We run field trials for teams who build lunar instruments, and we make our own trial equipment. The next thing we need is a six-wheeled lunar rover for the test field, two a year. It carries 3.5 kg of customers' instruments at 0.1 m/s, on 24 V, for 8 hours at an average of 60 W. It should climb and park on 25 degree slopes, get over 80 mm rocks with all its wheels still pressing on the ground, and turn on the spot. Keep 120 mm clear under the body. Loaded, it may weigh 45 kg, because two people lift it into the van. It may be 1,100 mm long, 850 wide and 1,100 high.

It has to take our 40 W solar module (596 x 368 x 2 mm), standing up for a low sun and folding down without tools so the cells are covered. Our field probe, 44 mm across and 100 long, rides outside at the back. We also want two cameras looking ahead and a radio antenna at least 750 mm off the ground. The tether plug is M12 X-coded and the charger plug 7/8 inch. A stop button must cut the drives and hold the rover on the slope, and releasing it must not start anything. Expect dust all day and the odd shower. The battery must come out without opening up the electronics. Customers film these trials, so it should look like flight hardware.

Aim for 30,000 dollars a rover in parts and outside work, with no tooling to pay off. We have the usual prototype shop: lathes, mills, saws, welding, a paint booth, printers and an electronics bench. Local firms do castings, composites, sheet metal, moulding, plating, powder sintering, gaskets and circuit boards.

## Design

## What the ground asks

At 45 kg, each side of the rover carries 45 x 9.81 / 2 = 221 N. My worst case for the structure is one wheel holding up a whole side while it slides sideways. That is 221 N upward and, at a friction of 0.8, 177 N across.

A wheel rolls up a rock by itself only if the rock is lower than its axle; above that, the other wheels must push it up the face. For an 80 mm rock I therefore want clearly more than a 160 mm wheel. I take a 195 mm rim with 15 mm grousers, which puts the axle 113 mm up.

## Keeping six wheels loaded without springs

A rigid frame would lift wheels off the ground at every rock. Springs soft enough to rise 80 mm while the 74 N wheel load only doubles would have a rate of 0.9 N/mm. They would already sit 80 mm down at rest, and would need 160 mm of travel and dampers.

A rocker-bogie does it with pivots alone. Each rocker reaches 400 mm forward to the front axle and 172 mm back to a bogie, whose arms are 186 and 206 mm. The axles stand 345 and 349 mm apart. A load on the rocker axis splits 29, 38 and 33 % from front to rear.

The body must take the mean of the two rockers. A bevel differential inside would put about 3,500 N on its teeth for 88 N m at a 25 mm radius, and would need its own gearbox. I put a bar across the deck instead, pulled by a 115 mm crank and a link with rod ends on each side. The 88 N m come from a front wheel that holds up its side with its arm level: 221 N x 0.4 m. Two blocks on the deck stop the bar, which limits the rockers to about 20 degrees each way. A pin in a slot limits each bogie to 30.

## Turning by skidding

Steered corner wheels would add four gearmotors with their drivers and leads, which the cost aim speaks against. Skidding costs torque: the middle wheel carries 83 N, so it asks 83 x 0.8 x 0.113 = 7.5 N m. The 25 degree slope asks only 3.5 N m per wheel.

## One drive, six times

Each wheel has a bought 22 W brushless motor with a 400:1 planetary gearhead, rated here at 9 N m with a 12 N m peak. At 60 % efficiency the rated torque asks 38 mN m of the motor, which gives 58. At 54 degrees a second the wheel runs at 0.106 m/s. A power-off brake of 0.02 N m holds 8 N m at the wheel.

The gearhead's own bearings should not see skid loads. A separate stainless shaft runs in two 6903 bearings, 14 mm apart, with the middle of the rim between them. The side force gives 177 x 0.113 = 20 N m, and with the wheel's load the worse bearing sees about 1.6 kN against a static rating near 2.5 kN. A PTFE lip seal runs on the aluminium hub, which is still bare and needs hard anodising against wear by dust.

The spokes are sintered nylon and need no mould for twelve wheels a year. The rims are rolled 5052 sheet, 2 mm thick.

## Tubes, sockets and pivots

The arms are 22 x 2 mm tubes of 6061. Under the worst load, with its arm level, the front one takes 101 N m of bending and 42 of twist at its socket. Together they count as 107 N m, and at its normal slope as 113, or 196 MPa on 577 mm³, against a yield of 276. The notch of the 4.1 mm cross-screw hole, 12 mm inside the socket, is still to be worked out. An 18 x 2 tube has 363 mm³ and would see 311 MPa. Tubes are bonded 28 mm deep into milled fittings and cross-screwed, so no tube is welded and its temper survives.

At the bogie pivot the rocker's socket and the bogie's lie only 59 degrees apart. With 30 degrees of swing they would collide in one plane, so the bogie laps outside the rocker, 32 mm further out. The price is an overhung pin. If the front wheel lifts and the bogie slides sideways under the whole side, the pin sees 221 x 0.067 + 177 x 0.202 = 51 N m. The worse of its two 6001 bearings, 26 mm apart, then carries about 2.1 kN against 2.36. One wheel holding up the side against the bogie's stop is worse. The stop pin, beside the inner bearing, takes 221 x 0.206 / 0.026 = 1.75 kN, and an outward slide adds 177 x 0.206 / 0.026 = 1.4 kN. That misses the rating, so this pivot needs larger bearings.

With the front wheel swung fully down, the rocker axle carries 221 N at 139 mm from its outer bearing and 177 N at 400 mm below it. That is 102 N m, and about 107 with the smaller bending fore and aft. With the link's pull added, its two 6004 bearings, 35 mm apart, see up to 3.7 kN, against a rating of 5.

## The box between the rockers

A composite body would need a mould, and a milled one would be mostly chips. Laser-cut and bent 5052 suits two a year, and it takes a bend radius equal to its thickness, where 6061-T6 tends to crack. The box is 790 x 390 x 240 mm: walls and floor of 2 mm, deck of 3 mm. Behind each side wall a 3 mm channel passes the pivot's moment into two bulkheads.

The battery rides between the bulkheads on its own belly plate. The plate hangs in keyholes while its ten screws are out, so the pack leaves from below. The electronics sit on two trays, each under its own hatch. All three covers squeeze 3 mm sponge gaskets to 2 mm against standoffs. Copper-coloured PET film, 0.05 mm thick, is taped over the box for the flight look.

The rocker tubes swing and could trap a lifter's hand, so each end wall has a fixed handle. A jerk at twice the weight pulls 441 N on each, 48 mm out, or 21 N m. A plate of 160 x 60 x 3 mm behind the wall spreads this. Half goes up and half down the 2 mm sheet, through 107 mm³, which gives 99 MPa against a yield of at least 160.

## Panel and mast

The module is bonded to a sandwich of two 1 mm skins on 6 mm foam, 656 x 398 mm. It stands on two hinges and folds over the deck, cells down, onto two padded posts. The panel's estimated 2.6 kg, centred 213 mm out, asks 5.4 N m. Friction washers hold 900 N x 0.3 x 7.6 mm on four faces, or 8 N m, so it does not drop on fingers. Lock pins hold it at both ends of its travel.

People will grab the mast. A pull of 150 N at the dome puts 82 N m into the 16 x 2 tube above its upper clamp, or 298 MPa. 6061 would bend, so the mast is 7075. The dome is nylon, which lets the radio through.

## Power, stop and leads

8 h x 60 W = 480 Wh. At 24 V a 20 Ah pack would hold exactly that, with no reserve for cold, age or losses, so the pack has 30 Ah, or 720 Wh. Worn to 80 % and with about a tenth lost to cold, it still gives 518 Wh. It takes 42 cells of size 21700 and 5 Ah, seven in series and six abreast. Its case of 120 x 200 x 84 mm has room for 5 x 9 of them standing, and the three free places take the socket and the protection board. At 70 g each, the cells make up 2.9 of the pack's 4 kg.

The stop button drops the relays that feed the motor drivers. The brakes then close by themselves while the logic stays on, and only a separate start button re-arms the circuit.

Each motor has one ready-made 4.5 mm lead. It leaves through a slit grommet beside the rocker pivot, hangs in a loop for the swing, and follows the tubes. A cap on the back of each drive covers the plug.

## Building and servicing it

Pivots go into the side walls first, then the shell is riveted up and wrapped, and the handles are screwed on from inside. Drives, bogies and rockers are built on the bench, and each rocker slides onto its axle with its leads fitted. The deck follows, then the trays through their hatches, the differential, wheels, mast and panel, then the battery, and last the hatches. A wheel comes off with four screws.

## Check against the brief

- **Payload, 3.5 kg:** met for weight and mounting. A plain deck would have nothing to hold customers' instruments, so eight M4 clinch nuts sit on a 70 mm grid ahead of the differential bar, closed by screws while unused. Supply and data are missed: the instruments need a sealed connector there, which the model doesn't have, and its poles, fuse and lead have to be worked out. Anything on the deck taller than about 30 mm stops the panel from folding. Questions to the buyer: which supply and data do the instruments need, and may taller ones come off before the panel folds?
- **Speed and voltage:** met, 0.106 m/s on 24 V.
- **8 hours at 60 W:** met by a new pack, with 720 Wh against 480. A worn and cold one gives 720 Wh x 0.8 x 0.9 = 518 Wh, only 8 % over on assumed losses, so that isn't shown. The cells' cold data and a cold run must confirm it.
- **Slope and spot turn:** met for torque and brakes (3.5 and 7.5 N m against 9 rated and 8 held). Grip in loose soil is to be tested.
- **80 mm rock:** the pivots have the travel, since a front wheel on it turns its rocker about 4.5 degrees of 20 against the body, and a middle wheel its bogie about 18 of 30. The climb is to be tested. The drives beside the wheels hang 82 mm above the ground, so such a rock has at most 2 mm to spare, and strikes them once the 15 mm grousers sink in. Larger wheels must lift them before release.
- **120 mm under the body:** met, about 134 mm at the rear edge, as the body rides 2 degrees nose up.
- **Size:** met, about 955 x 750 x 980 mm without the trailing tether, against 1,100 x 850 x 1,100.
- **45 kg loaded:** planned at 37 kg plus payload, or 40.5 kg, to be weighed. Two people lift it by the fixed handles on the end walls.
- **Solar module:** met. It faces one side only, and the folded panel covers the hatches.
- **Antenna, cameras, probe, tether and charger:** met, with the antenna's base about 875 mm up, against 750.
- **Stop and restart:** met by the circuit, to be proved on a slope.
- **Dust and showers:** to be tested. The covers have gaskets, the wheel shafts lip seals, and each camera a 1 mm rubber gasket against the front wall. The rocker pivots and the inner sides of the bogie pivots have only felt rings, so the bearings behind them are bought with rubber seals of their own (6004-2RS and 6001-2RS). The drive caps and the canister's lid have no gaskets in the model yet, and must get them.
- **Battery access:** missed. The pack leaves from below with the hatches shut, but the open belly leads into the same space as the electronics, so dust must be kept off meanwhile. Plates with seals round the leads must close the windows in both bulkheads, and sealant the gaps at the bulkheads' corners. Each bulkhead needs a membrane vent, as the body's only vent is in the rear wall. How the plates split round leads with moulded plugs has to be worked out. The model has none of this yet, and it holds up the release, as do the instruments' connector, the larger wheels and the bogie pivots' larger bearings.
- **Flight look:** met with the copper film.
- **Cost:** not costed, so the 30,000 dollars aren't shown until parts and outside work are priced. Skid steering, one gearmotor type, the sheet body and the absence of moulds serve it.

The mast clamps pull on a 2 mm front wall, which will flex under a hard grab. The 82 N m puts over 820 N on each clamp, 100 mm apart, so a plate to spread it must be sized, then tested. The rod ends' M6 screws, which are held from one side only, are to be tested too, once their preload is worked out for the link's 88 / 0.115 = 770 N.

design.py (build123d, millimetres) builds the pieces and their assembly, and ends with product, the parts list, where each made piece names the folder of its shop programs. Its other words: bodies: what moves as one, the first standing still; joins: how the copies of a body hold; joints: a tree, each at 0 in the pose drawn; stops: copies that meet at the end of a range; loops: pins that close a linkage; rolls: how it runs on the floor; cables: drawn only; order: each copy with the way it comes from, and how far; show: about six seconds of the product at work; along: threaded on before the wire is fixed; carries: the load of its use; yearly: how many are made in a year; spec: the ratings, loads, sizes and flows of such a product; drives: what moves each axis; tools: tool points with their payload. Part 1 of 5:

FILE: design.py
"""Six-wheeled rocker-bogie lunar rover, field-test prototype. +x is the mast end, -y the right side."""

from math import acos, asin, atan, atan2, cos, degrees, dist, hypot, radians, sin, tan

from build123d import *


# ---------------------------------------------------------------- Sizes

EDGE = 0.5  # lead-in chamfer
SLIP = 0.04  # taken off a spigot or spacer that slides into a bore
PRESS = 0.03  # a hole that grips a dowel is reamed so much smaller
SHEET_PLAY = 0.4  # of a spigot in a laser-cut hole
PITCH = {3: 0.5, 4: 0.7, 5: 0.8, 6: 1.0, 8: 1.25, 10: 1.5}
CLEAR = {3: 3.4, 4: 4.5, 5: 5.5, 6: 6.6, 8: 9}
SINK = 2.24  # countersink over thread size, ISO 10642
BLIND = 10  # depth of blind threads and dowel holes
TAPPING_D, TAPPING_PILOT, TAPPING_CLEAR = 2.9, 2.3, 3.2
CLINCH_HOLE, STANDOFF_HOLE = 5.4, {3: 4.2, 4: 7.1}
BOND = 0.2  # a bonded seat is so much larger than what it takes

# Suspension: lengths and slopes on level ground, from the rocker axis
FRONT_ARM, FRONT_SLOPE = 400, 26
SHORT_ARM, SHORT_SLOPE = 172, 30
MIDDLE_ARM, REAR_ARM = 186, 206
CRANK_ARM, CRANK_ANGLE = 115, 95
ROCKER_SWING, BOGIE_SWING = 20, 30
TRACK, ROCKER_Y, BOGIE_Y = 650, 226, 258
CLIMB = 10.5
AXLE_DROP = FRONT_ARM * sin(radians(FRONT_SLOPE)) - SHORT_ARM * sin(radians(SHORT_SLOPE))
MIDDLE_SLOPE, REAR_SLOPE = (degrees(asin(AXLE_DROP / arm)) for arm in (MIDDLE_ARM, REAR_ARM))
ROCKER_HALF, BOGIE_HALF = (180 - FRONT_SLOPE - SHORT_SLOPE) / 2, (180 - MIDDLE_SLOPE - REAR_SLOPE) / 2
ROCKER_MID, BOGIE_MID = -FRONT_SLOPE - ROCKER_HALF, -MIDDLE_SLOPE - BOGIE_HALF

TUBE_D, TUBE_WALL = 22, 2
SOCKET_D, SOCKET_BORE = 30, TUBE_D + BOND
FITTING_T = 32
CROSS_SCREW_IN, CROSS_SCREW_FIT = 12, 4.1  # from the socket's mouth, and its close hole in the tube
SLIT_W, SLIT_SAW, SLIT_REACH, SLIT_IN = 1.5, 40, 10, 16
ROCKER_BOSS, ROCKER_MOUTH, ROCKER_FLOOR = 40, 43, 15
ROCKER_WEB_SIDE, ROCKER_WEB_DEPTH, ROCKER_WEB_FOOT, WEB_TOP = 22, 45, 28, 11
ROCKER_RECESS_D, ROCKER_RECESS = 29, 2
PAD_OVER = 6  # the flat back reaches this far past a socket's crown
KNUCKLE_BOSS, KNUCKLE_MOUTH, KNUCKLE_FLOOR = 37, 45, 17
KNUCKLE_BACK, KNUCKLE_LIP = 20.5, 4  # the boss is longer than the sockets are wide
EYE_D, EYE_T, EYE_NECK, EYE_MOUTH, EYE_FLOOR = 34, 18, 20, 50, 22
EYE_LUG, EYE_LUG_FROM, EYE_PINCH = 24, 33, (43, -19.5)
STOP_D, STOP_R, STOP_L, STOP_SLOT, STOP_DEPTH = 8, 26, 30, 8.5, 6
STOP_ANGLE = BOGIE_MID - SHORT_SLOPE
MOUNT_D, MOUNT_BORE, MOUNT_MOUTH, MOUNT_FLOOR = 62, 46, 64, 36
MOUNT_WEB_T, MOUNT_WEB_TO = 20, 50

# Wheel: z runs outward along its axle, from the gearhead's face
GEAR_Y = 312
WHEEL_MID = TRACK / 2 - GEAR_Y
RIM_D, RIM_W, RIM_T, RIM_SEAM = 195, 100, 2, 0.2
GROUSERS, GROUSER_H, GROUSER_T, GROUSER_HOLE_Z = 18, 15, 1.5, 35
GROUSER_HEEL, GROUSER_TOE, GROUSER_BACK = 2.5, 5, 5  # degrees of the rim that its foot lies on, behind and ahead of the fasteners; from the heel to the blade's back
GROUSER_RIVET, GROUSER_HOLE = 3, 3.2
SPOKES, LEG_T, LEG_W, LEG_ROOTS, LEG_SPREAD = 9, 5.5, 8, (33, 9), 42
FOOT_W, FOOT_T, FOOT_L, FOOT_BOSS, FOOT_BOSS_D = 13, 4, 94, 8, 9
RING_D, RING_BORE, RING_TOP = 67, 51, 43
SPOKE_PLAY, FOOT_INSERT_PROUD = 0.25, 0.1  # under each foot; its screws draw it out until their inserts bear on the rim
FOOT_INSERT, FOOT_INSERT_FLANGE = (4, 6), (6, 0.6)  # M3; at 0.6 N m a screw clamps grouser, rim and flange with 1000 N, and the peak drive pries with 260
SPOKE_TIP = RIM_D / 2 - RIM_T - SPOKE_PLAY
HUB_D, HUB_SLEEVE, HUB_PILOT, HUB_HEX = 46, 20, 18, 12
HUB_BACK, HUB_FACE, HUB_TOP, HUB_SCREWS, HUB_CIRCLE = 32, 37, 40, 3, 30
HUB_CAP_D, HUB_CAP_T, HUB_CAP_RIM, HUB_CAP_DISH = 56, 2, 3.5, 44
WHEEL_CLOCK = {-1: (117, 97, 32), 1: (6, 26, 6)}  # first spoke of the front, middle and rear wheel

# Wheel drive
GEAR_D, GEAR_L, MOTOR_D, MOTOR_L, BRAKE_D, BRAKE_L = 42, 46, 40, 14, 28, 16
GEAR_PILOT, GEAR_PILOT_L, GEAR_CIRCLE, GEAR_SHAFT, GEAR_SHAFT_TO, KEY_W, KEY_L, KEY_TOP = 24, 2, 36, 10, 18, 3, 14, 6.2
WHEEL_BEARING = (17, 30, 7)  # 6903
HOUSING_D, HOUSING_BORE, HOUSING_WALL, HOUSING_FLANGE, HOUSING_SPIGOT, BEARING_GAP = 48, 42.6, 5, 9, 3, 7
STACK_TOP = HOUSING_WALL + 2 * WHEEL_BEARING[2] + BEARING_GAP
CARRIER_SPIGOT, CARRIER_TOP, CARRIER_BORE, SEAL_D, SEAL_W = 1, 31, 23, 26, 4
SHAFT_COLLAR, SHAFT_BACK, SHAFT_POCKET, SHAFT_TAP, KEYWAY_TOP = 20.5, 2.5, 18, 12, 6.4
DRIVE_CIRCLE, CAP_FLOOR, CAP_SPIGOT, CAP_ROOM, CAP_SINK_D, CAP_GRIP, CAP_NOTCH = 53, 1.5, 2, 43, 7.5, 4, 7
CAP_T = {"front": 8, "bogie": 18}
MOUNT_Z = {"front": ROCKER_Y - GEAR_Y, "bogie": BOGIE_Y - GEAR_Y}
MOTOR_BACK = -GEAR_L - MOTOR_L - BRAKE_L

# Motor leads: ready-made, with a plug at each end; they lie along the inboard side of the tubes
MOTOR_LEAD, PLUG, PLUG_NOSE, PLUG_KEY = 4.5, (7, 12, 10), (5, 10, 4), 1.5
LEAD_UP = CAP_FLOOR + 1 + MOTOR_LEAD / 2  # over the back of a drive cap
LEAD_Y = {plane: GEAR_Y + MOUNT_Z[plane] - FITTING_T / 2 - CAP_T[plane] + LEAD_UP for plane in CAP_T}
ENTRY_X, ENTRY_Z, ENTRY_HOLE, ENTRY_FLANGE, ENTRY_GRIP = 46, -26, 16, 20, 0.4  # in the side walls; a plug passes beside a lead
LEAD_PITCH, SADDLE_L, SADDLE_W, SADDLE_MOUTH = 6, 12, 14, 3.8
LONG_SADDLES, SHORT_SADDLE = (150, 235, 320), 114  # from the rocker axis
# Between the wall and its first saddle each lead hangs in a loop, 20 or more longer than the rocker's stops ask. The loops' plane, and the corners of
# the front, middle and rear one, outward along the tube and above it: the first from the hole in the wall, the others from the saddle
LOOP_Y, LOOPS = 211, [((10, -30), (-62, -32), (-22, 0)), ((8, -34), (-23, -37), (-17, 0)), ((6, -30), (-28, -35), (-20, 0))]

# Bogie and differential pivots but for the pin's head
PIN_BEARING, PIN_GAP, PIN_SEAL = (12, 28, 8), 18, (16, 22, 3)  # 6001-2RS
RELIEF_DEEP, RELIEF_WIDE = 0.8, 2  # of a thread's relief groove, in pitches
PIN_HEAD_H, PIN_THREAD, PIN_THREAD_L, PIN_HEX, PIN_HEX_DEPTH = 7, 10, 15.5, 8, 4
# Each pin's nut is set to 30 N m, or 15 kN; a bogie's overhung moment asks 7.6. Spacers and collars are tempered steel and bear 350 MPa at most;
# only a collar's flange or a hard washer touches the aluminium, with 83 MPa at most
PIN_WASHER, BAR_WASHER, COLLAR_D, COLLAR_T = (10.5, 20, 2), (13, 24, 2.5), 24, 4  # ISO 7089 M10 and M12, 300 HV
PIN_HEAD_D = PIN_SPACER_D = PIN_SEAL[0]  # a seal's lip runs on the one or the other
CLIP_T, CLIP_GROOVE_D, CLIP_GROOVE_W = 1.2, 29.4, 1.3  # DIN 472, 28 bore
PIN_PAIR = 2 * PIN_BEARING[2] + PIN_GAP
PIN_SEAT = PIN_PAIR / 2
KNUCKLE_TOP, EYE_FELT_T = PIN_SEAT + KNUCKLE_LIP, 3  # the knuckle squeezes the felt by a sixth
THRUST_L = BOGIE_Y - ROCKER_Y - EYE_T / 2 + PIN_SEAT - PIN_PAIR
PIN_STACK = PIN_PAIR + THRUST_L + EYE_T
PIN_SHOULDER = RELIEF_WIDE * PITCH[PIN_THREAD] - PIN_STACK  # the relief lies inside the stack, so the whole nut is on thread

# Rocker pivot: distances from the centre plane
AXLE_BEARING, AXLE_GAP = (20, 42, 12), 23  # 6004-2RS
CRANK_T, CRANK_ROOT_D, CRANK_TIP_D, CRANK_POCKET = 8, 40, 22, 1.5
CRANK_Y = ROCKER_Y - FITTING_T / 2 - CRANK_T
CRANK_SCREWS, CRANK_DOWEL, CRANK_DOWEL_D, AXLE_DOWEL, AXLE_DOWEL_D = [(28, 11), (28, -11)], (37, 0), 6, (-13, 0), 3
AXLE_SEAT, AXLE_INNER_END, AXLE_BORE, AXLE_COLLAR, AXLE_SHOULDER, AXLE_TAIL_D, AXLE_THREAD_L = 192, 126, 12, 32, 26, 17, 8
AXLE_NUT_Y = AXLE_SEAT - 2 * AXLE_BEARING[2] - AXLE_GAP
AXLE_RELIEF = AXLE_NUT_Y + RELIEF_WIDE
AXLE_CAP_Y = ROCKER_Y + FITTING_T / 2 - ROCKER_RECESS
AXLE_BORE_TO, AXLE_TAP, AXLE_DOWEL_DEPTH = 185, 14, 6
AXLE_SCREW, AXLE_CAP_D, AXLE_CAP_T = 8, 26, 6.5
PIVOT_D, PIVOT_FLANGE_D, PIVOT_FLANGE_T, PIVOT_SPIGOT, PIVOT_NOSE, PIVOT_CIRCLE, PIVOT_STUDS = 54, 80, 8, 48, 196, 68, 6
RETAINER_T, RETAINER_BORE, RETAINER_CIRCLE, SENSOR_T, SENSOR_GAP_D = 8, 35, 48, 9, 30
FELT_D, FELT_T = 40, CRANK_Y - PIVOT_NOSE + 1  # the crank squeezes it by a seventh
LOCKNUT_D, LOCKNUT_T = 32, 6  # KM4, M20 x 1

# Body: the rocker axis is its origin
BODY_L, BELLY, DECK = 790, -138, 102
BODY_W, SHEET, FLANGE, RELIEF, FILM = 390, 2, 20, 2, 0.05
DECK_T = 3
HALF_L, HALF_W, WALL_TOP = BODY_L / 2, BODY_W / 2, DECK - DECK_T
TRAY_X, TRAY_Y, TRAY_L, TRAY_W = 255, 27, 188, 252
HATCH_WAY, HATCH_LAP = (TRAY_L + 6, TRAY_W + 6), 15  # each tray lifts straight out through its hatch
HATCH_CORNER, HATCH_EDGE, HATCH_ROW = 8, 7, 4  # its screws: from the edge, and so many along each side
GASKET_T, GASKET_GAP = 3, 2  # of closed-cell sponge; each cover is screwed down on standoffs, which leave it squeezed by a third
HATCHES = [(TRAY_X, TRAY_Y), (-TRAY_X, TRAY_Y)]
HATCH = tuple(size + 2 * HATCH_LAP for size in HATCH_WAY)
FLANGE_Y, FLANGE_X = HALF_W - SHEET - FLANGE + 7, HALF_L - SHEET - FLANGE + 7  # rows of fasteners
BULKHEAD_X, BULKHEAD_TOP, BULKHEAD_FOOT, BULKHEAD_SPAN, END_SPAN = 62, 84, 26, 340, 270
WINDOW_Y, WINDOW_Z, WINDOW_W, WINDOW_H, WINDOW_R = 85, 15, 120, 110, 15
BACKING_T, BACKING_FLANGE, BACKING_FROM, BACKING_TO = 3, 28, -128, 92
BODY_RIVET, BODY_RIVET_HOLE = 4, 4.1
EAR_Y, EAR_ROWS, END_ROWS = 174, (-105, -18, 69), (-110, -18, 74)
SIDE_ROW, FLOOR_ROW = (-370, -200, -35, 35, 200, 370), (-350, -210, -70, 70, 210, 350)
CROSS_ROW, FOOT_ROW = (-70, 70), (-120, 0, 120)
FOLD_SLOPE, FOLD_MOST, FILM_HOLE = 0.2, 5, PIVOT_SPIGOT + 2
FOLDS = [  # where the wrapped foil stands off the wall: from x, z to x, z and width; each is drawn as a ridge with flat sides
    # the fan ahead of the pivot
    (100, 90, 388, -25, 40), (8, 88, 330, -50, 26), (10, 76, 295, -78, 15), (14, 66, 124, -30, 22), (92, 0, 285, -95, 14), (6, 95, 140, 84, 9), (10, 99, 38, 18, 14),
    (190, 70, 240, 44, 8), (255, 56, 312, 14, 9),
    # the front corner
    (296, 53, 390, 33, 14), (335, 92, 390, 49, 14), (345, 22, 390, -8, 10), (370, 98, 382, -12, 10),
    # the lower fan, and the crumples under the pivot
    (50, -43, 245, -117, 14), (40, -66, 205, -132, 18), (26, -81, 98, -130, 14), (66, -40, 18, -112, 10), (8, -48, 46, -92, 16), (-30, -79, 40, -106, 9), (0, -92, 25, -129, 12),
    (-16, -76, -108, -96, 14), (-38, -48, -16, -90, 12), (-90, -68, -26, -54, 10), (-66, -80, -40, -127, 12),
    # the fan behind the pivot, and the taped patch
    (-150, 97, -350, 66, 16), (-168, 98, -388, 6, 18), (-158, 95, -388, -30, 18), (-125, 96, -388, -62, 18), (-82, 94, -350, -72, 14), (-30, 82, -215, 94, 10),
    (-344, 98, -390, 45, 12), (-388, 56, -380, 0, 10), (-342, 98, -322, 64, 10), (-95, 94, -89, 44, 10), (-109, 82, -140, -40, 16), (-122, 66, -60, -14, 20),
    (-70, 63, -35, 28, 46), (-96, 66, -50, 52, 8), (-120, 62, -152, 10, 10), (-146, 54, -182, 24, 8), (-198, -22, -152, 46, 12),
    # the rear crumples
    (-256, -19, -142, -70, 14), (-160, -56, -225, -122, 14), (-181, -8, -178, -62, 12), (-258, -56, -238, -14, 12), (-222, -59, -345, -128, 16), (-246, -56, -192, -98, 14), (-330, -66, -284, -100, 14)]

# Differential
BAR_X, BAR_Z, BAR_T, BAR_HUB_D, BAR_END_D, BAR_END_T, BAR_STEP = -100, 106, 12, 36, 17, 5, 12.5
BAR_POCKET, BAR_POCKET_FROM, BALL_HOLE = 8, 34, 6.1
LINK_L, LINK_D = 94, 10
BALL_D, BALL_W, ROD_END_D, ROD_END_W, ROD_END_L, ROD_END_THREAD, BALL_SPACER = 12.7, 9, 20, 6.75, 30, 12, 3  # ISO 12240-4, M6
JAM_T, JAM_GAP, LINK_STUD, LINK_RELIEF, LINK_TOMMY = 3, 3, 16, 2, 3
LINK_Y = CRANK_Y + CRANK_T + BALL_SPACER + BALL_W / 2
LINK_Z = BAR_Z + BAR_END_T + BALL_SPACER + BALL_W / 2
POST_FLANGE_D, POST_FLANGE_T, POST_D, POST_DEPTH = 64, 3.5, 36, 40
POST_SCREWS = [(x, y) for x in (-22.5, 22.5) for y in (-13, 13)]
BLOCK_Y, BLOCK_L, BLOCK_W, BLOCK_H, BLOCK_SCREWS = 160, 37, 16, 15, (12, 30)  # the bar's two stops

# Panel and hinges: heights and depths from the hinge axis
PANEL_X, PANEL_L, PANEL_H, PANEL_GAP, PANEL_CORNER = 30, 656, 398, 14, 6
HINGE_Y, HINGE_Z, HINGE_SPAN = -142, 120, 376
PANEL_IN, SKIN, CORE, LAMINATE, LAMINATE_T, COVER_LAP = 18, 1, 6, (596, 368), 2, 8
PANEL_T = 2 * SKIN + CORE
PANEL_OUT = PANEL_IN + PANEL_T + FILM
RIB_W, RIB_T, CROSS_RIB_UP = 12, 3, 228
CREASES = [  # of the black cover, from the panel's middle, given as the folds are; field by field between the ribs
    (-324, 112, -198, 110, 9), (-320, 42, -198, 42, 10), (-286, -32, -198, -32, 8), (-306, -98, -198, -98, 8), (-214, -145, -203, 156, 9), (-322, 102, -290, 172, 14),
    (-280, -74, -270, -24, 9), (-300, -142, -293, -90, 9), (-250, 124, -198, 136, 7), (-270, 150, -198, 141, 7),
    (-150, 40, -40, 33, 7), (-66, 33, 150, 30, 10), (40, 28, 178, 80, 14), (82, 158, 110, 195, 12), (86, 176, 92, 36, 6),
    (-42, 0, 42, 2, 8), (-50, -25, 40, -28, 9), (30, -48, 35, 7, 8), (-105, -125, -46, -107, 9), (-58, -122, -38, -16, 7), (24, -32, 96, -72, 7), (68, -110, 88, -58, 9),
    (64, -96, 150, -150, 7), (126, -166, 164, -120, 9), (155, -140, 170, -45, 9), (50, -187, 144, -152, 9),
    (198, 40, 316, 47, 10), (250, -95, 304, -93, 7), (284, -108, 297, 60, 12), (298, 194, 308, 30, 16), (255, -52, 298, -19, 10), (282, -162, 308, -131, 10), (304, -148, 291, -82, 7)]
REST_X, REST_UP, REST_D, REST_PAD = 309, 325, 20, 3  # two posts on the cell side, which land over the left wall
REST_H = HINGE_Z + PANEL_IN - DECK - REST_PAD
LEAF_W, LEAF_FROM, LEAF_TO, LEAF_T, LEAF_ARM = 50, 26, 64, 4, 10
INSERT, INSERT_CORNER, INSERT_UP = (64, 50), 3, (LEAF_FROM + LEAF_TO) / 2
INSERT_HOLES = [(x, y) for x in (-16, 16) for y in (-10, 10)]
LEAF_SCREWS = [(x, INSERT_UP + y) for x, y in INSERT_HOLES]
HINGE_R, HINGE_PIN_D, HINGE_BUSH_D, CHEEK = 13, 6, 8, 2.5
FRICTION_D, FRICTION_T = 24, 1.5
SPRING, SPRING_PAIRS, SPRING_FREE, SPRING_SET = (6.2, 12.5, 0.7), 3, 5.1, 0.5  # DIN 2093 A 12.5, nested in twos; set by half a turn of the nut
SPRING_STACK = SPRING_FREE - SPRING_SET
HINGE_FOLD, TAIL_L, TAIL_R = 90, 30, 8
LOCK_R, LOCK_ANGLE, LOCK_LOBE = 16, 75, 5.5  # the front pin draws out past the mast
LOCK_D, LOCK_L, LOCK_HOLE, LANYARD_AT, LANYARD_HOLE = 5, 22, 5.1, (10, -10), 2
HINGE_HEEL, HINGE_TOE, HINGE_BASE_T, HINGE_SCREWS = TAIL_L + 4, 22, 4, (-22, 16)
HINGE_FLOOR = DECK - HINGE_Z + HINGE_BASE_T
TAIL_AT = (-TAIL_L, HINGE_FLOOR + TAIL_R)
FORK_GAP = LEAF_ARM + 2 * FRICTION_T
FORK_W = FORK_GAP + 2 * CHEEK
HINGE_PIN_L, HINGE_THREAD_L, HINGE_HEAD_D, HINGE_HEAD_H, HINGE_SLOT = 31, 10, 10, 3, 1.5
HINGE_X = [PANEL_X - HINGE_SPAN / 2, PANEL_X + HINGE_SPAN / 2]

# Mast and dome
MAST_X, MAST_Y, MAST_D, MAST_WALL, MAST_TOP = 378, -152, 16, 2, 566
MAST_TIP_D, MAST_STEP = 14, 91  # so far under its top the mast steps down to a thinner tube
MAST_LAP, MAST_HOLE = 30, 20  # the tip's bonded seat, and the deck's hole for the mast's grommet
CLAMP_Z, CLAMP_T, CLAMP_JAW, CLAMP_FLOOR, CLAMP_EDGE = (-30, 70), 16, 12, 3, 6
CLAMP_FIXED, CLAMP_PINCH = (-12, 24), 13  # screws beside the mast, all driven from outside the front wall
MAST_FOOT = CLAMP_Z[0] - CLAMP_T / 2 + CLAMP_FLOOR
SLEEVE_D, SLEEVE_L, MAST_SCREW_DOWN = 20, 33, 16
DOME_D, DOME_H, DOME_SKIRT, DOME_WAIST_D, DOME_SHOULDER, DOME_CROWN_D, DOME_RIBS = 108, 110, 28, 100, 64, 92, 36
DOME_WALL, DOME_BASE_T, DOME_BASE_UP, DOME_CIRCLE, ANTENNA_SCREW = 2.5, 4, 4, 88, 24

# Red instrument canister
CAN_D, CAN_Z, CAN_GAP = 62, 84, 20
CAN_Y, CAN_L, CAN_WALL, CAN_PAD, CAN_PAD_W, CAN_BOLTS = -150, 128, 2.5, 33, 22, (35, 95)
CAN_SCREW, CAN_LEAD, CAN_LID_CIRCLE, STUB_D, STUB_L = (-19, -8), 14, 52, 6, 22
CAN_X = -HALF_L - CAN_GAP - CAN_PAD

# Handles, one on each end wall
HANDLE_PITCH, HANDLE_H, HANDLE_W, HANDLE_BAR, HANDLE_TAP, HANDLE_Z, HANDLE_BACKING = 128, 55, 16, 14, 14, -20, (160, 60)

# Equipment
BATTERY, BATTERY_PAD, STRAP_W, STRAP_X, STRAP_FOOT, STRAP_STUD = (120, 200, 84), 3, 25, 30, 24, 114
STRAP_SEAT, STRAP_PLAY = 2, 0.5  # the straps lie in the hold-down recesses of the pack's case, and close against its ends, so it cannot slide on its plate
BATTERY_SLIDE, HANGER_X, HANGER_ROW = 9, 50, 158.5  # the plate goes up so far to the left, and slides home on its four hangers, clear of its gasket
BATTERY_WAY, BATTERY_PLATE, BATTERY_PLATE_T = (2 * BULKHEAD_X, 256 + BATTERY_SLIDE), (150, 348), 3
BELLY_ROW, BELLY_PITCH, BELLY_EAR_Y, BELLY_EAR, BELLY_LAP = 147.5, 32, 60, 16, 10  # screws at the plate's ends and in its four ears; the gasket's width at the ends
HANGER_HEAD, HANGER_NECK, HANGER_NECK_L, HANGER_THREAD_L, HANGER_HOLE = 11, 7, 6, 7, 5.2  # DIN 923, M5
PLATE_TOP = BELLY - GASKET_GAP
BATTERY_Z = PLATE_TOP + BATTERY_PAD - 1  # the straps squeeze the pad by a third
STRAP_H = BATTERY_Z + BATTERY[2] - STRAP_SEAT - PLATE_TOP
PACK_PLUG, PACK_NOSE, PACK_SOCKET_UP, PACK_PINS, POWER_LEAD = (18, 24, 14), (16, 8, 8), 45, 7.2, 4  # XT60, in the pack's left end
P_CLIP, P_CLIP_W, P_CLIP_T, P_CLIP_TAB, P_CLIP_Z = 8.5, 12, 1.5, 13, -18  # holds both of the pack's leads on the front bulkhead, at the end of their service loop
TRAY_T, TRAY_UP, TRAY_INSET, BOARD_UP, BOARD_T = 3, 14, 7, 10, 1.6
TRAY_SCREWS = [(i * (TRAY_L / 2 - TRAY_INSET), j * (TRAY_W / 2 - TRAY_INSET)) for i in (-1, 1) for j in (-1, 1)]
DRIVER, DRIVER_PITCH, DRIVER_Y, DRIVER_SOCKET = (24, 50, 44), 28, -87, -17
UNITS = {"Computer": ((130, 100, 45), (0, -60)), "Radio": ((60, 90, 22), (62, 60)), "Charge controller": ((112, 64, 36), (-28, 62))}
EAR, EAR_T, SOCKET_ROW = 6, 2, 6  # screw ears and raised sockets of the bought boxes
POWER_BOARD, POWER_AT, CONTROL_BOARD, CONTROL_AT, BOARD_INSET, BOARD_CORNER = (170, 96), (0, 2), (96, 64), (0, 88), 4.5, 2
POWER_PLUGS = {"battery": (-74, 2), "charger": (-74, 26), "switch": (-53.5, -35), "stop": (-60, 39), "start": (-42, 39), "control": (-10, 39), "computer": (42, 39),
               **{f"drive {k + 1}": (-15 + 17 * k, -37) for k in range(6)}}
SWITCH_PEGS, SWITCH_PEG_D = [(POWER_PLUGS["switch"][0] + 3, POWER_PLUGS["switch"][1] + s * 6.2) for s in (-1, 1)], 3  # of the main switch's Mega-Fit header
CONTROL_PLUGS = {"power": (-24, -24), "CAN": (24, -24), "right angle": (-24, 24), "left angle": (0, 24), "computer": (24, 24)}
CAMERA, CAMERA_Y, CAMERA_Z, LENS_D, CAMERA_SCREW, CAMERA_GASKET = 30, 60, 50, 16, 11, 1
STOP_BUTTON, START_BUTTON, MAIN_SWITCH, TETHER_PORT, CHARGE_PORT = (110, 40), (50, 40), (110, -30), (0, -80), (-60, -80)  # y, z on the rear wall
BUTTONS = [STOP_BUTTON, START_BUTTON, MAIN_SWITCH]
BUTTON_THREAD, GROMMET_HOLE, LEAD_D = 22, 8, 3
TETHER_SOCKET, CHARGE_SOCKET = (16, 12), (20, 22.2)  # thread in the wall, and coupling thread: M12 and 7/8 inch
VENT_PORT, VENT_THREAD, VENT_L = (110, -90), 12, 10  # a membrane in the rear wall lets the sealed body breathe
GROMMETS = [(260, -126), (-366, CAN_Y + CAN_LEAD)]


# ---------------------------------------------------------------- Geometry

def polar(r, angle):
    return r * cos(radians(angle)), r * sin(radians(angle))


def turned(point, angle):
    x, y = point
    return x * cos(radians(angle)) - y * sin(radians(angle)), x * sin(radians(angle)) + y * cos(radians(angle))


def ring(d, count, start=0):
    """Points on a bolt circle."""
    return [polar(d / 2, start + 360 * k / count) for k in range(count)]


def solve(f, low, high):
    """Where f passes through zero."""
    for _ in range(50):
        middle = (low + high) / 2
        low, high = (middle, high) if (f(middle) > 0) == (f(low) > 0) else (low, middle)
    return middle


def link_ends(side, rocker, bar):
    """Ball centres of a link, for a rocker angle (nose up) and a bar angle, both against the body."""
    x, z = polar(CRANK_ARM, CRANK_ANGLE + rocker)
    u, v = turned((0, side * LINK_Y), bar)
    return (x, side * LINK_Y, z), (BAR_X + u, v, LINK_Z)


def bar_angle(side, rocker):
    return solve(lambda bar: dist(*link_ends(side, rocker, bar)) - LINK_L, -20, 20)


PITCH_UP = solve(lambda a: bar_angle(-1, CLIMB - a) - bar_angle(1, -a), 0, CLIMB)  # body, nose up
TRIM = solve(lambda a: bar_angle(1, -a), -10, 10)  # the same on level ground
BAR_TURN, BAR_SWING = bar_angle(1, -PITCH_UP), bar_angle(1, ROCKER_SWING - TRIM)
BAR_TAPER = degrees(asin((BAR_HUB_D - BAR_END_D) / 2 / LINK_Y))
BLOCK_SLANT = BAR_SWING - BAR_TAPER
BLOCK_OFF = (BAR_HUB_D / 2 + BLOCK_Y * sin(radians(BLOCK_SLANT))) / cos(radians(BLOCK_SLANT))

# Bolt circles
GEAR_HOLES, DRIVE_HOLES, HUB_HOLES = ring(GEAR_CIRCLE, 4, 45), ring(DRIVE_CIRCLE, 4, 45), ring(HUB_CIRCLE, HUB_SCREWS)
PIVOT_HOLES, RETAINER_HOLES = ring(PIVOT_CIRCLE, PIVOT_STUDS), ring(RETAINER_CIRCLE, 3)

# Screws through the deck, each into a clinch nut in the flange under it
BULKHEAD_PAIR = [(BULKHEAD_X + BULKHEAD_TOP - 16, s * 110) for s in (-1, 1)]
BULKHEAD_NUTS = [(x - BAR_X, y) for x, y in POST_SCREWS] + BULKHEAD_PAIR
DECK_SCREWS = ([(x, s * FLANGE_Y) for s in (-1, 1) for x in SIDE_ROW] + [(s * FLANGE_X, y) for s in (-1, 1) for y in CROSS_ROW] + BULKHEAD_NUTS + [(-x, y) for x, y in BULKHEAD_PAIR])
POST_NUTS = [(BAR_X + x, y) for x, y in POST_SCREWS]

# Clinch nuts in the deck itself
HINGE_NUTS = [(x, HINGE_Y + y) for x in HINGE_X for y in HINGE_SCREWS]
BLOCK_NUTS = [(BAR_X + BLOCK_OFF + x, s * BLOCK_Y) for s in (-1, 1) for x in BLOCK_SCREWS]
PAYLOAD_NUTS = [(x, y) for x in (-30, 40) for y in (-105, -35, 35, 105)]  # for customers' instruments
DECK_NUTS = HINGE_NUTS + BLOCK_NUTS + PAYLOAD_NUTS

# Screws of the three covers, each into a clinch standoff
HATCH_SHARES = [k / (HATCH_ROW - 1) - 0.5 for k in range(HATCH_ROW)]
HATCH_SCREWS = [(i * (HATCH[0] - 2 * HATCH_EDGE), j * (HATCH[1] - 2 * HATCH_EDGE)) for i in HATCH_SHARES for j in HATCH_SHARES if 0.5 in (abs(i), abs(j))]
HATCH_POSTS = [(x + u, y + v) for x, y in HATCHES for u, v in HATCH_SCREWS]
FOOT_X = BULKHEAD_X + BULKHEAD_FOOT - 8
BELLY_MID = (0, BATTERY_SLIDE / 2)
BELLY_EARS = [(0, s * BELLY_EAR_Y) for s in (-1, 1)]
BELLY_SCREWS = [(k * BELLY_PITCH, BELLY_MID[1] + s * BELLY_ROW) for s in (-1, 1) for k in (-1, 0, 1)] + [(s * FOOT_X, y) for s in (-1, 1) for x, y in BELLY_EARS]

HANGERS = [(x, BELLY_MID[1] + s * HANGER_ROW) for s in (-1, 1) for x in (-HANGER_X, HANGER_X)]
ENTRIES = [(s * ENTRY_X, ENTRY_Z) for s in (-1, 1)]
FLOOR_RIVETS = ([(s * FOOT_X, y) for s in (-1, 1) for y in FOOT_ROW] + [(x, s * FLANGE_Y) for s in (-1, 1) for x in FLOOR_ROW]
                + [(s * FLANGE_X, y) for s in (-1, 1) for y in FOOT_ROW])
END_RIVETS = [(s * FLANGE_Y, z) for s in (-1, 1) for z in END_ROWS]
TRAY_FEET = [(x + u, y + v) for x, y in HATCHES for u, v in TRAY_SCREWS]
STRAP_STUDS = [(x, y) for x in (-STRAP_X, STRAP_X) for y in (-STRAP_STUD, STRAP_STUD)]
CLAMP_SCREWS = [(MAST_Y + y, z) for z in CLAMP_Z for y in CLAMP_FIXED]
PINCH_SCREWS = [(MAST_Y + CLAMP_PINCH, z) for z in CLAMP_Z]
CAMERA_SCREWS = [(s * CAMERA_Y + k * CAMERA_SCREW, CAMERA_Z + k * CAMERA_SCREW) for s in (-1, 1) for k in (-1, 1)]
CAN_SCREWS = [(CAN_Y + b, CAN_Z) for b in CAN_BOLTS]
HANDLE_SCREWS = [(s * HANDLE_PITCH / 2, HANDLE_Z) for s in (-1, 1)]
DRIVERS = [(DRIVER_PITCH * (n - 2.5), DRIVER_Y) for n in range(6)]


def ears(size, at=(0, 0)):
    """Screw holes of a bought box."""
    return [(at[0], at[1] + s * (size[1] / 2 + EAR)) for s in (-1, 1)]


def board_holes(size, at=(0, 0)):
    """Screw holes of a board: at its corners, and between them on a long one."""
    columns = (-1, 0, 1) if size[0] > 150 else (-1, 1)
    middle = {(0, -1): -32, (0, 1): 24}
    return [(at[0] + i * (size[0] / 2 - BOARD_INSET) + middle.get((i, j), 0), at[1] + j * (size[1] / 2 - BOARD_INSET)) for i in columns for j in (-1, 1)]


BOARD_POSTS = board_holes(POWER_BOARD, POWER_AT) + board_holes(CONTROL_BOARD, CONTROL_AT)
DRIVER_SCREWS = [p for at in DRIVERS for p in ears(DRIVER, at)]
UNIT_SCREWS = [p for size, at in UNITS.values() for p in ears(size, at)]


# ---------------------------------------------------------------- Sketches and hole shapes

def profile(*points):
    """Half section of a round piece: (radius, z), or (radius, z, chamfer)."""
    corners = []
    for before, p, after in zip(points[-1:] + points[:-1], points, points[1:] + points[:1]):
        if len(p) == 2:
            corners.append(p)
        else:
            corners += [tuple(a + (b - a) * p[2] / dist(p[:2], q[:2]) for a, b in zip(p[:2], q[:2])) for q in (before, after)]
    with BuildSketch(Plane.XZ) as sketch:
        Polygon(*corners, align=None)
    return sketch.sketch


def outline(*points, plane=Plane.XY):
    """A closed outline: (x, y), or (x, y, corner radius)."""
    with BuildSketch() as sketch:
        Polygon(*[p[:2] for p in points], align=None)
        for x, y, r in (p for p in points if len(p) == 3):
            fillet(sketch.vertices().sort_by_distance((x, y, 0))[0], r)
    face = sketch.face()
    return plane * (face if face.normal_at().Z > 0 else -face)


def belt(*circles, plane=Plane.XY):
    """The outline of a belt round circles (x, y, radius), listed anticlockwise."""
    normals = [degrees(atan2(b[1] - a[1], b[0] - a[0]) - acos((a[2] - b[2]) / dist(a[:2], b[:2]))) for a, b in zip(circles, circles[1:] + circles[:1])]
    on = lambda c, angle: Vector(c[0], c[1]) + Vector(polar(c[2], angle))
    with BuildSketch(plane) as sketch:
        with BuildLine():
            for k, c in enumerate(circles):
                start, end = normals[k - 1], normals[k]
                if c[2]:
                    ThreePointArc(on(c, start), on(c, start + (end - start) % 360 / 2), on(c, end))
                Line(on(c, end), on(circles[(k + 1) % len(circles)], end))
        make_face()
    return sketch.sketch


def bent(t, *points, plane=Plane.XY):
    """Section of a strip bent at right angles, with an inside radius of t. The points follow one face; the metal lies to their left."""
    ways = [(Vector(b) - Vector(a)).normalized() for a, b in zip(points, points[1:])]
    left = [Vector(-w.Y, w.X) * t for w in ways]
    near, far = [points[0]], [tuple(Vector(points[0]) + left[0])[:2]]
    for k, p in enumerate(points[1:-1]):
        outer = ways[k].cross(ways[k + 1]).Z > 0
        near.append((*p, 2 * t if outer else t))
        far.append((*tuple(Vector(p) + left[k] + left[k + 1])[:2], t if outer else 2 * t))
    return outline(*near, points[-1], tuple(Vector(points[-1]) + left[-1])[:2], *far[::-1], plane=plane)


def drilled(d, depth, point=140):
    """A blind hole from z = 0 downward, with the drill's point."""
    return Solid.revolve(profile((0, 0), (d / 2, 0), (d / 2, -depth), (0, -depth - d / 2 / tan(radians(point / 2)))).face(), 360, Axis.Z)


def tapped(m, depth):
    """A blind thread from z = 0 downward, drilled three pitches deeper."""
    core, bottom = (m - PITCH[m]) / 2, -depth - 3 * PITCH[m]
    return Solid.revolve(profile((0, 0), (m / 2, 0), (m / 2, -depth), (core, -depth), (core, bottom), (0, bottom - core * tan(radians(20)))).face(), 360, Axis.Z)


def sunk(m, depth):
    """A countersunk clearance hole from z = 0 downward."""
    head, r = SINK * m / 2, CLEAR[m] / 2
    return Solid.revolve(profile((0, 0), (head, 0), (r, r - head), (r, -depth), (0, -depth)).face(), 360, Axis.Z)


def socket_bore(mouth, floor):
    """A blind tube socket along +x, with its lead-in."""
    r = SOCKET_BORE / 2
    return Rot(0, 90, 0) * Solid.revolve(profile((0, mouth), (r + EDGE, mouth), (r, mouth - EDGE), (r, floor), (0, floor)).face(), 360, Axis.Z)


def cross_hole(mouth):
    """The screw across a socket along +x: countersunk in its crown at +z, tapped in the other wall."""
    x = mouth - CROSS_SCREW_IN
    return [Pos(x, 0, SOCKET_D / 2) * sunk(4, SOCKET_D / 2), Pos(x, 0, -FITTING_T) * Solid.make_cylinder(2, FITTING_T)]


def slit(mouth):
    """The saw cut that lets a socket along +x close, in its wall at -y."""
    with BuildSketch(Plane.XY.offset(-SLIT_W / 2)) as sketch:
        with Locations((mouth - SLIT_IN + SLIT_SAW / 2, -SLIT_REACH - SLIT_SAW / 2)):
            SlotCenterToCenter(SLIT_SAW, SLIT_SAW)
    return Solid.extrude(sketch.sketch.face(), (0, 0, SLIT_W))


UP = (Align.CENTER, Align.CENTER, Align.MIN)
DOWN = (Align.CENTER, Align.CENTER, Align.MAX)


# ---------------------------------------------------------------- Wheel

def make_rim():
    with BuildPart() as rim:
        with BuildSketch():
            Circle(RIM_D / 2)
            Circle(RIM_D / 2 - RIM_T, mode=Mode.SUBTRACT)
            Rectangle(RIM_D, RIM_SEAM, rotation=180 / GROUSERS, align=(Align.MIN, Align.CENTER), mode=Mode.SUBTRACT)
        extrude(amount=RIM_W / 2, both=True)
        with PolarLocations(RIM_D / 2, GROUSERS):
            with Locations(*[Pos(0, 0, s * GROUSER_HOLE_Z) * Rot(0, 90, 0) for s in (-1, 1)]):
                Hole(GROUSER_HOLE / 2, 2 * RIM_T)
    return rim.part


def make_grouser():
    """The wheel's axle is z. Its foot is curved to the rim, from the heel at +x to the toe."""
    r = RIM_D / 2
    with BuildPart() as grouser:
        extrude(bent(GROUSER_T, (r, 0), (r, -GROUSER_BACK), (r + GROUSER_H, -GROUSER_BACK)), RIM_W / 2, both=True)
        with BuildSketch(Plane.XZ):
            with Locations((r, 0)):
                Rectangle(GROUSER_T, RIM_W, align=(Align.MIN, Align.CENTER))
        revolve(axis=Axis.Z, revolution_arc=GROUSER_HEEL + GROUSER_TOE)
        with Locations(*[Rot(0, 0, GROUSER_HEEL) * Pos(r, 0, s * GROUSER_HOLE_Z) * Rot(0, 90, 0) for s in (-1, 1)]):
            Hole(GROUSER_HOLE / 2, 2 * GROUSER_T)
    return grouser.part


def make_spoke_set():
    tip, root, (flange, flange_t) = SPOKE_TIP, RING_D / 2 - 2, FOOT_INSERT_FLANGE
    with BuildPart() as spoke:
        for z, s in zip(LEG_ROOTS, (1, -1)):
            end = WHEEL_MID + s * LEG_SPREAD
            extrude(outline((root, z - LEG_W / 2), (tip - 2, end - LEG_W / 2), (tip - 2, end + LEG_W / 2), (root, z + LEG_W / 2), plane=Plane.XZ), LEG_T / 2, both=True)
        with BuildSketch(Plane.XY.offset(WHEEL_MID)):
            Circle(tip)
            Circle(tip - FOOT_T, mode=Mode.SUBTRACT)
            Rectangle(RIM_D, FOOT_W, align=(Align.MIN, Align.CENTER), mode=Mode.INTERSECT)
        extrude(amount=FOOT_L / 2, both=True)
        with Locations(*[Pos(tip - FOOT_BOSS, 0, WHEEL_MID + s * GROUSER_HOLE_Z) * Rot(0, 90, 0) for s in (-1, 1)]):
            Cylinder(FOOT_BOSS_D / 2, FOOT_BOSS - 2, align=UP)
            Cylinder(FOOT_INSERT[0] / 2, FOOT_BOSS, align=UP, mode=Mode.SUBTRACT)
            with Locations((0, 0, FOOT_BOSS + FOOT_INSERT_PROUD - flange_t)):
                Cylinder(flange / 2 + 0.2, flange_t, align=UP, mode=Mode.SUBTRACT)
    with BuildPart() as spokes:
        bore, dish = HUB_PILOT / 2 + 0.15, HUB_CAP_D / 2 + 0.2
        revolve(profile((RING_BORE / 2, 0, 1), (RING_D / 2, 0, 1), (RING_D / 2, RING_TOP, 1), (dish, RING_TOP, EDGE), (dish, HUB_TOP), (bore, HUB_TOP),
                        (bore, HUB_FACE, EDGE), (RING_BORE / 2, HUB_FACE)), Axis.Z)
        with PolarLocations(0, SPOKES):
            add(spoke.part)
        with Locations(*[(x, y, HUB_TOP) for x, y in HUB_HOLES]):
            Hole(CLEAR[4] / 2, HUB_TOP - HUB_FACE)
    return spokes.part


def make_hub():
    with BuildPart() as hub:
        revolve(profile((0, STACK_TOP), (HUB_SLEEVE / 2, STACK_TOP, EDGE), (HUB_SLEEVE / 2, HUB_BACK), (HUB_D / 2, HUB_BACK, EDGE), (HUB_D / 2, HUB_FACE, EDGE),
                        (HUB_PILOT / 2, HUB_FACE), (HUB_PILOT / 2, HUB_TOP, EDGE), (0, HUB_TOP)), Axis.Z)
        with BuildSketch():
            RegularPolygon((HUB_HEX + SLIP) / 2, 6, major_radius=False)
        extrude(amount=HUB_TOP, mode=Mode.SUBTRACT)
        with Locations(*HUB_HOLES):
            Hole(2)
    return hub.part


def make_hub_cap():
    r, bore = HUB_CAP_D / 2, CLEAR[5] / 2
    with BuildPart() as cap:
        revolve(profile((bore, 0), (r, 0, EDGE), (r, HUB_CAP_RIM, EDGE), (r - 2, HUB_CAP_RIM), (HUB_CAP_DISH / 2, HUB_CAP_T), (bore, HUB_CAP_T)), Axis.Z)
        with Locations(*HUB_HOLES):
            Hole(CLEAR[4] / 2)
    return cap.part


# ---------------------------------------------------------------- Wheel drive

def make_wheel_shaft():
    r, seat_top, top = WHEEL_BEARING[0] / 2, STACK_TOP - EDGE, HUB_TOP - EDGE
    with BuildPart() as shaft:
        revolve(profile((GEAR_SHAFT / 2, SHAFT_BACK, EDGE), (SHAFT_COLLAR / 2, SHAFT_BACK, EDGE), (SHAFT_COLLAR / 2, HOUSING_WALL), (r, HOUSING_WALL), (r, seat_top, EDGE),
                        (0, seat_top), (0, SHAFT_BACK + SHAFT_POCKET), (GEAR_SHAFT / 2, SHAFT_BACK + SHAFT_POCKET)), Axis.Z)
        with BuildSketch(Plane.XY.offset(seat_top)):
            RegularPolygon(HUB_HEX / 2, 6, major_radius=False)
        extrude(amount=top - seat_top)
        with Locations((0, 0, top)):
            Hole((5 - PITCH[5]) / 2)
            Hole(2.5, SHAFT_TAP)
        with Locations((0, 0, SHAFT_BACK)):  # keyway to DIN 6885, 3 x 3
            Box(KEYWAY_TOP, KEY_W, GEAR_SHAFT_TO - SHAFT_BACK, align=(Align.MIN, Align.CENTER, Align.MIN), mode=Mode.SUBTRACT)
    return shaft.part


def make_housing(mount_z):
    """Holds the gearhead by its pilot, and both wheel bearings in its nose."""
    back, nose = mount_z + FITTING_T / 2, STACK_TOP + CARRIER_SPIGOT
    spigot, seat = (MOUNT_BORE - SLIP) / 2, WHEEL_BEARING[1] / 2
    with BuildPart() as housing:
        revolve(profile((HOUSING_BORE / 2, back - HOUSING_SPIGOT, 0.3), (spigot, back - HOUSING_SPIGOT, EDGE), (spigot, back), (MOUNT_D / 2, back, EDGE),
                        (MOUNT_D / 2, back + HOUSING_FLANGE, EDGE), (HOUSING_D / 2, back + HOUSING_FLANGE), (HOUSING_D / 2, nose, EDGE), (seat, nose, EDGE),
                        (seat, HOUSING_WALL), (GEAR_PILOT / 2, HOUSING_WALL), (GEAR_PILOT / 2, 0, EDGE), (HOUSING_BORE / 2, 0)), Axis.Z)
        with Locations(*[(x, y, 0) for x, y in GEAR_HOLES]):
            Cylinder(CLEAR[3] / 2, nose, align=UP, mode=Mode.SUBTRACT)
        with Locations(*[(x, y, back) for x, y in DRIVE_HOLES]):
            Cylinder(2, HOUSING_FLANGE, align=UP, mode=Mode.SUBTRACT)
    return housing.part


def make_drive_housing():
    return make_housing(MOUNT_Z["bogie"])


def make_front_drive_housing():
    return make_housing(MOUNT_Z["front"])


def make_seal_carrier():
    """Shuts the seal in, between its own lip and the outer bearing."""
    spigot, face = (WHEEL_BEARING[1] - SLIP) / 2, STACK_TOP + CARRIER_SPIGOT
    with BuildPart() as carrier:
        revolve(profile((SEAL_D / 2, STACK_TOP, EDGE), (spigot, STACK_TOP, 0.3), (spigot, face), (HOUSING_D / 2, face, EDGE), (HOUSING_D / 2, CARRIER_TOP, EDGE),
                        (CARRIER_BORE / 2, CARRIER_TOP), (CARRIER_BORE / 2, STACK_TOP + SEAL_W), (SEAL_D / 2, STACK_TOP + SEAL_W)), Axis.Z)
        with Locations(*[(x, y, CARRIER_TOP) for x, y in GEAR_HOLES]):
            add(sunk(3, CARRIER_TOP - face), mode=Mode.SUBTRACT)
    return carrier.part


def make_cap(t):
    """Closes the back of a drive, over the motor's plug. It bears on z = 0; the lead leaves by the notch at +x."""
    spigot = (MOUNT_BORE - SLIP) / 2
    with BuildPart() as cap:
        revolve(profile((0, -t), (MOUNT_D / 2, -t, 1), (MOUNT_D / 2, 0, EDGE), (spigot, 0), (spigot, CAP_SPIGOT, EDGE), (CAP_ROOM / 2, CAP_SPIGOT),
                        (CAP_ROOM / 2, CAP_FLOOR - t), (0, CAP_FLOOR - t)), Axis.Z)
        with Locations(*[(x, y, -t) for x, y in DRIVE_HOLES]):
            Cylinder(CLEAR[4] / 2, t, align=UP, mode=Mode.SUBTRACT)
            Cylinder(CAP_SINK_D / 2, t - CAP_GRIP, align=UP, mode=Mode.SUBTRACT)
        with Locations((0, 0, CAP_FLOOR - t)):
            Box(MOUNT_D, CAP_NOTCH, t + CAP_SPIGOT, align=(Align.MIN, Align.CENTER, Align.MIN), mode=Mode.SUBTRACT)
    return cap.part


def make_drive_cap():
    return make_cap(CAP_T["bogie"])


def make_front_drive_cap():
    return make_cap(CAP_T["front"])


def make_spacer(bore, outside, length):
    with BuildPart() as spacer:
        revolve(profile((bore / 2, 0, 0.3), (outside / 2, 0, 0.3), (outside / 2, length, 0.3), (bore / 2, length, 0.3)), Axis.Z)
    return spacer.part


def make_shaft_spacer():
    return make_spacer(WHEEL_BEARING[0] + 0.1, SHAFT_COLLAR, BEARING_GAP)


def make_housing_spacer():
    return make_spacer(GEAR_PILOT + 1, WHEEL_BEARING[1] - 0.1, BEARING_GAP)


def make_drive_mount():
    """The ring round the motor, with a tube socket along +x."""
    with BuildPart() as mount:
        Cylinder(MOUNT_D / 2, FITTING_T)
        extrude(belt((0, 0, MOUNT_D / 2), (MOUNT_WEB_TO - 5, -6, 5), (MOUNT_WEB_TO - 5, 6, 5)), MOUNT_WEB_T / 2, both=True)
        Cylinder(SOCKET_D / 2, MOUNT_MOUTH, align=UP, rotation=(0, 90, 0))
        Hole(MOUNT_BORE / 2)
        chamfer([e for e in mount.edges().filter_by(GeomType.CIRCLE) if e.radius == MOUNT_BORE / 2], EDGE)
        with Locations(*DRIVE_HOLES):
            Hole(CLEAR[4] / 2)
        add([socket_bore(MOUNT_MOUTH, MOUNT_FLOOR), *cross_hole(MOUNT_MOUTH)], mode=Mode.SUBTRACT)
    return mount.part

# ---------------------------------------------------------------- Rocker and bogie

def make_tube(length):
    """Along +x. Both ends stand on the floors of blind sockets."""
    with BuildPart() as tube:
        with BuildSketch(Plane.YZ):
            Circle(TUBE_D / 2)
            Circle(TUBE_D / 2 - TUBE_WALL, mode=Mode.SUBTRACT)
        extrude(amount=length)
        with Locations((TUBE_HOLE, 0), (length - TUBE_HOLE, 0)):
            Hole(CROSS_SCREW_FIT / 2)
    return tube.part


TUBE_HOLE = ROCKER_MOUTH - ROCKER_FLOOR - CROSS_SCREW_IN
TUBE_L = {"long": FRONT_ARM - ROCKER_FLOOR - MOUNT_FLOOR, "short": SHORT_ARM - ROCKER_FLOOR - EYE_FLOOR,
          "middle": MIDDLE_ARM - KNUCKLE_FLOOR - MOUNT_FLOOR, "rear": REAR_ARM - KNUCKLE_FLOOR - MOUNT_FLOOR}


def make_long_rocker_tube():
    return make_tube(TUBE_L["long"])


def make_short_rocker_tube():
    return make_tube(TUBE_L["short"])


def make_middle_bogie_tube():
    return make_tube(TUBE_L["middle"])


def make_rear_bogie_tube():
    return make_tube(TUBE_L["rear"])


def make_lead_saddle():
    """Is bonded to a tube along x, on its side at -z. The leads are pressed into its two grooves."""
    lead = LEAD_Y["front"] - ROCKER_Y
    with BuildPart() as saddle:
        with BuildSketch(Plane.YZ):
            with Locations((0, lead - MOTOR_LEAD / 2)):
                Rectangle(SADDLE_W, MOTOR_LEAD / 2 - lead - SADDLE_W / 2, align=(Align.CENTER, Align.MIN))
            Circle(TUBE_D / 2 + SLIP, mode=Mode.SUBTRACT)
            with Locations((-LEAD_PITCH / 2, lead), (LEAD_PITCH / 2, lead)):
                Circle(MOTOR_LEAD / 2, mode=Mode.SUBTRACT)
                Rectangle(SADDLE_MOUTH, MOTOR_LEAD, align=(Align.CENTER, Align.MAX), mode=Mode.SUBTRACT)
        extrude(amount=SADDLE_L / 2, both=True)
    return saddle.part


def make_fitting(boss, low, high, half, mouth, floor, web):
    """A boss from z = low to high with two tube sockets, half degrees to each side of +x, a web between them and a flat back. web: its corners from +y to -y."""
    back = [turned((mouth, PAD_OVER), half), *web, turned((mouth, -PAD_OVER), -half), turned((0, -PAD_OVER), -half), turned((0, PAD_OVER), half)]
    with BuildPart() as fitting:
        with Locations((0, 0, low)):
            Cylinder(boss / 2, high - low, align=UP)
        extrude(outline(polar(mouth, half), *web, polar(mouth, -half), (0, 0)), WEB_TOP)
        extrude(outline(*back), -FITTING_T / 2)
        with Locations(Rot(0, 0, half), Rot(0, 0, -half)):
            Cylinder(SOCKET_D / 2, mouth, align=UP, rotation=(0, 90, 0))
        for s in (-1, 1):
            with Locations(Rot(0, 0, s * half)):
                for cut in (socket_bore(mouth, floor), *cross_hole(mouth)):
                    add(cut, mode=Mode.SUBTRACT)
    return fitting.part


def make_rocker_fitting():
    corner = turned((ROCKER_MOUTH, -ROCKER_WEB_SIDE), ROCKER_HALF)
    web = [(*corner, 3), (ROCKER_WEB_DEPTH, ROCKER_WEB_FOOT / 2, 8), (ROCKER_WEB_DEPTH, -ROCKER_WEB_FOOT / 2, 8), (corner[0], -corner[1], 3)]
    with BuildPart() as fitting:
        add(make_fitting(ROCKER_BOSS, -FITTING_T / 2, FITTING_T / 2, ROCKER_HALF, ROCKER_MOUTH, ROCKER_FLOOR, web))
        with Locations((0, 0, FITTING_T / 2)):
            CounterBoreHole(AXLE_BEARING[0] / 2, ROCKER_RECESS_D / 2, ROCKER_RECESS)
        with Locations(Pos(0, 0, -FITTING_T / 2) * Rot(180, 0, 0)):
            Cone(AXLE_BEARING[0] / 2, AXLE_BEARING[0] / 2 + EDGE, EDGE, align=DOWN, mode=Mode.SUBTRACT)
            with Locations(*CRANK_SCREWS):
                add(tapped(5, BLIND), mode=Mode.SUBTRACT)
            with Locations(CRANK_DOWEL):
                add(drilled(CRANK_DOWEL_D - PRESS, BLIND), mode=Mode.SUBTRACT)
    return fitting.part


def make_bogie_knuckle():
    corner = turned((KNUCKLE_MOUTH, -SOCKET_D / 2 - 1), BOGIE_HALF)
    seat, lip, back, groove = PIN_BEARING[1] / 2, PIN_SEAL[1] / 2, -KNUCKLE_BACK, PIN_SEAT - PIN_PAIR
    with BuildPart() as knuckle:
        add(make_fitting(KNUCKLE_BOSS, back, KNUCKLE_TOP, BOGIE_HALF, KNUCKLE_MOUTH, KNUCKLE_FLOOR, [corner, (corner[0], -corner[1])]))
        revolve(profile((0, back), (seat + EDGE, back), (seat, back + EDGE), (seat, groove - CLIP_GROOVE_W), (CLIP_GROOVE_D / 2, groove - CLIP_GROOVE_W), (CLIP_GROOVE_D / 2, groove),
                        (seat, groove), (seat, PIN_SEAT), (lip, PIN_SEAT), (lip, KNUCKLE_TOP - EDGE), (lip + EDGE, KNUCKLE_TOP), (0, KNUCKLE_TOP)), Axis.Z, mode=Mode.SUBTRACT)
        reach = BOGIE_SWING - degrees((STOP_SLOT - STOP_D) / 2 / STOP_R)
        with BuildSketch(Plane.XY.offset(-FITTING_T / 2)):
            SlotArc(Edge.make_circle(STOP_R, start_angle=-reach, end_angle=reach), STOP_SLOT)
        extrude(amount=STOP_DEPTH, mode=Mode.SUBTRACT)
    return knuckle.part


def make_bogie_eye():
    """Ends the short rocker tube, which comes in along +x, and is pinched once its epoxy has cured. Its tail carries the bogie's stop pin."""
    side = SOCKET_D / 2 + EDGE
    with BuildPart() as eye:
        with BuildSketch() as plate:
            add(belt((0, 0, EYE_D / 2), (*polar(STOP_R, STOP_ANGLE), STOP_D - 1), (EYE_NECK, -side, 0), (EYE_NECK, side, 0)))
            add(outline((EYE_NECK, -side), (EYE_LUG_FROM - 4, -side, 6), (EYE_LUG_FROM + 3, -EYE_LUG, 4), (EYE_MOUTH, -EYE_LUG, 3), (EYE_MOUTH, side), (EYE_NECK, side)))
            fillet(plate.vertices().sort_by_distance((EYE_NECK, -side, 0))[0], 8)
        extrude(amount=EYE_T / 2, both=True)
        with Locations((EYE_NECK, 0)):
            Cylinder(SOCKET_D / 2, EYE_MOUTH - EYE_NECK, align=UP, rotation=(0, 90, 0))
        for s in (0, 180):
            with Locations(Rot(s, 0, 0) * Pos(0, 0, EYE_T / 2)):
                CounterSinkHole(PIN_BEARING[0] / 2, PIN_BEARING[0] / 2 + EDGE, counter_sink_angle=90)
        with Locations(polar(STOP_R, STOP_ANGLE)):
            Hole((STOP_D - PRESS) / 2)
        with Locations(EYE_PINCH):
            Hole(2)
            Cylinder(CLEAR[4] / 2, EYE_T, align=DOWN, mode=Mode.SUBTRACT)
        add([socket_bore(EYE_MOUTH, EYE_FLOOR), *cross_hole(EYE_MOUTH), slit(EYE_MOUTH)], mode=Mode.SUBTRACT)
    return eye.part


def make_pivot_pin():
    """Its head bears on z = 0."""
    r, neck = (PIN_BEARING[0] - 0.01) / 2, PIN_THREAD / 2 - RELIEF_DEEP * PITCH[PIN_THREAD]
    with BuildPart() as pin:
        revolve(profile((0, PIN_HEAD_H), (PIN_HEAD_D / 2, PIN_HEAD_H, 1), (PIN_HEAD_D / 2, 0, EDGE), (r, 0), (r, PIN_SHOULDER, EDGE), (neck, PIN_SHOULDER), (neck, -PIN_STACK),
                        (PIN_THREAD / 2, -PIN_STACK), (PIN_THREAD / 2, -PIN_STACK - PIN_THREAD_L, 1), (0, -PIN_STACK - PIN_THREAD_L)), Axis.Z)
        with BuildSketch(Plane.XY.offset(PIN_HEAD_H)):
            RegularPolygon(PIN_HEX / 2, 6, major_radius=False)
        extrude(amount=-PIN_HEX_DEPTH, mode=Mode.SUBTRACT)
        with Locations((0, 0, PIN_HEAD_H)):
            add(drilled(PIN_HEX, PIN_HEX_DEPTH + 1), mode=Mode.SUBTRACT)
    return pin.part


def make_pin_spacer():
    return make_spacer(PIN_BEARING[0] + 0.1, PIN_SPACER_D, PIN_GAP)


def make_thrust_spacer():
    return make_spacer(PIN_BEARING[0] + 0.1, PIN_SPACER_D, THRUST_L)
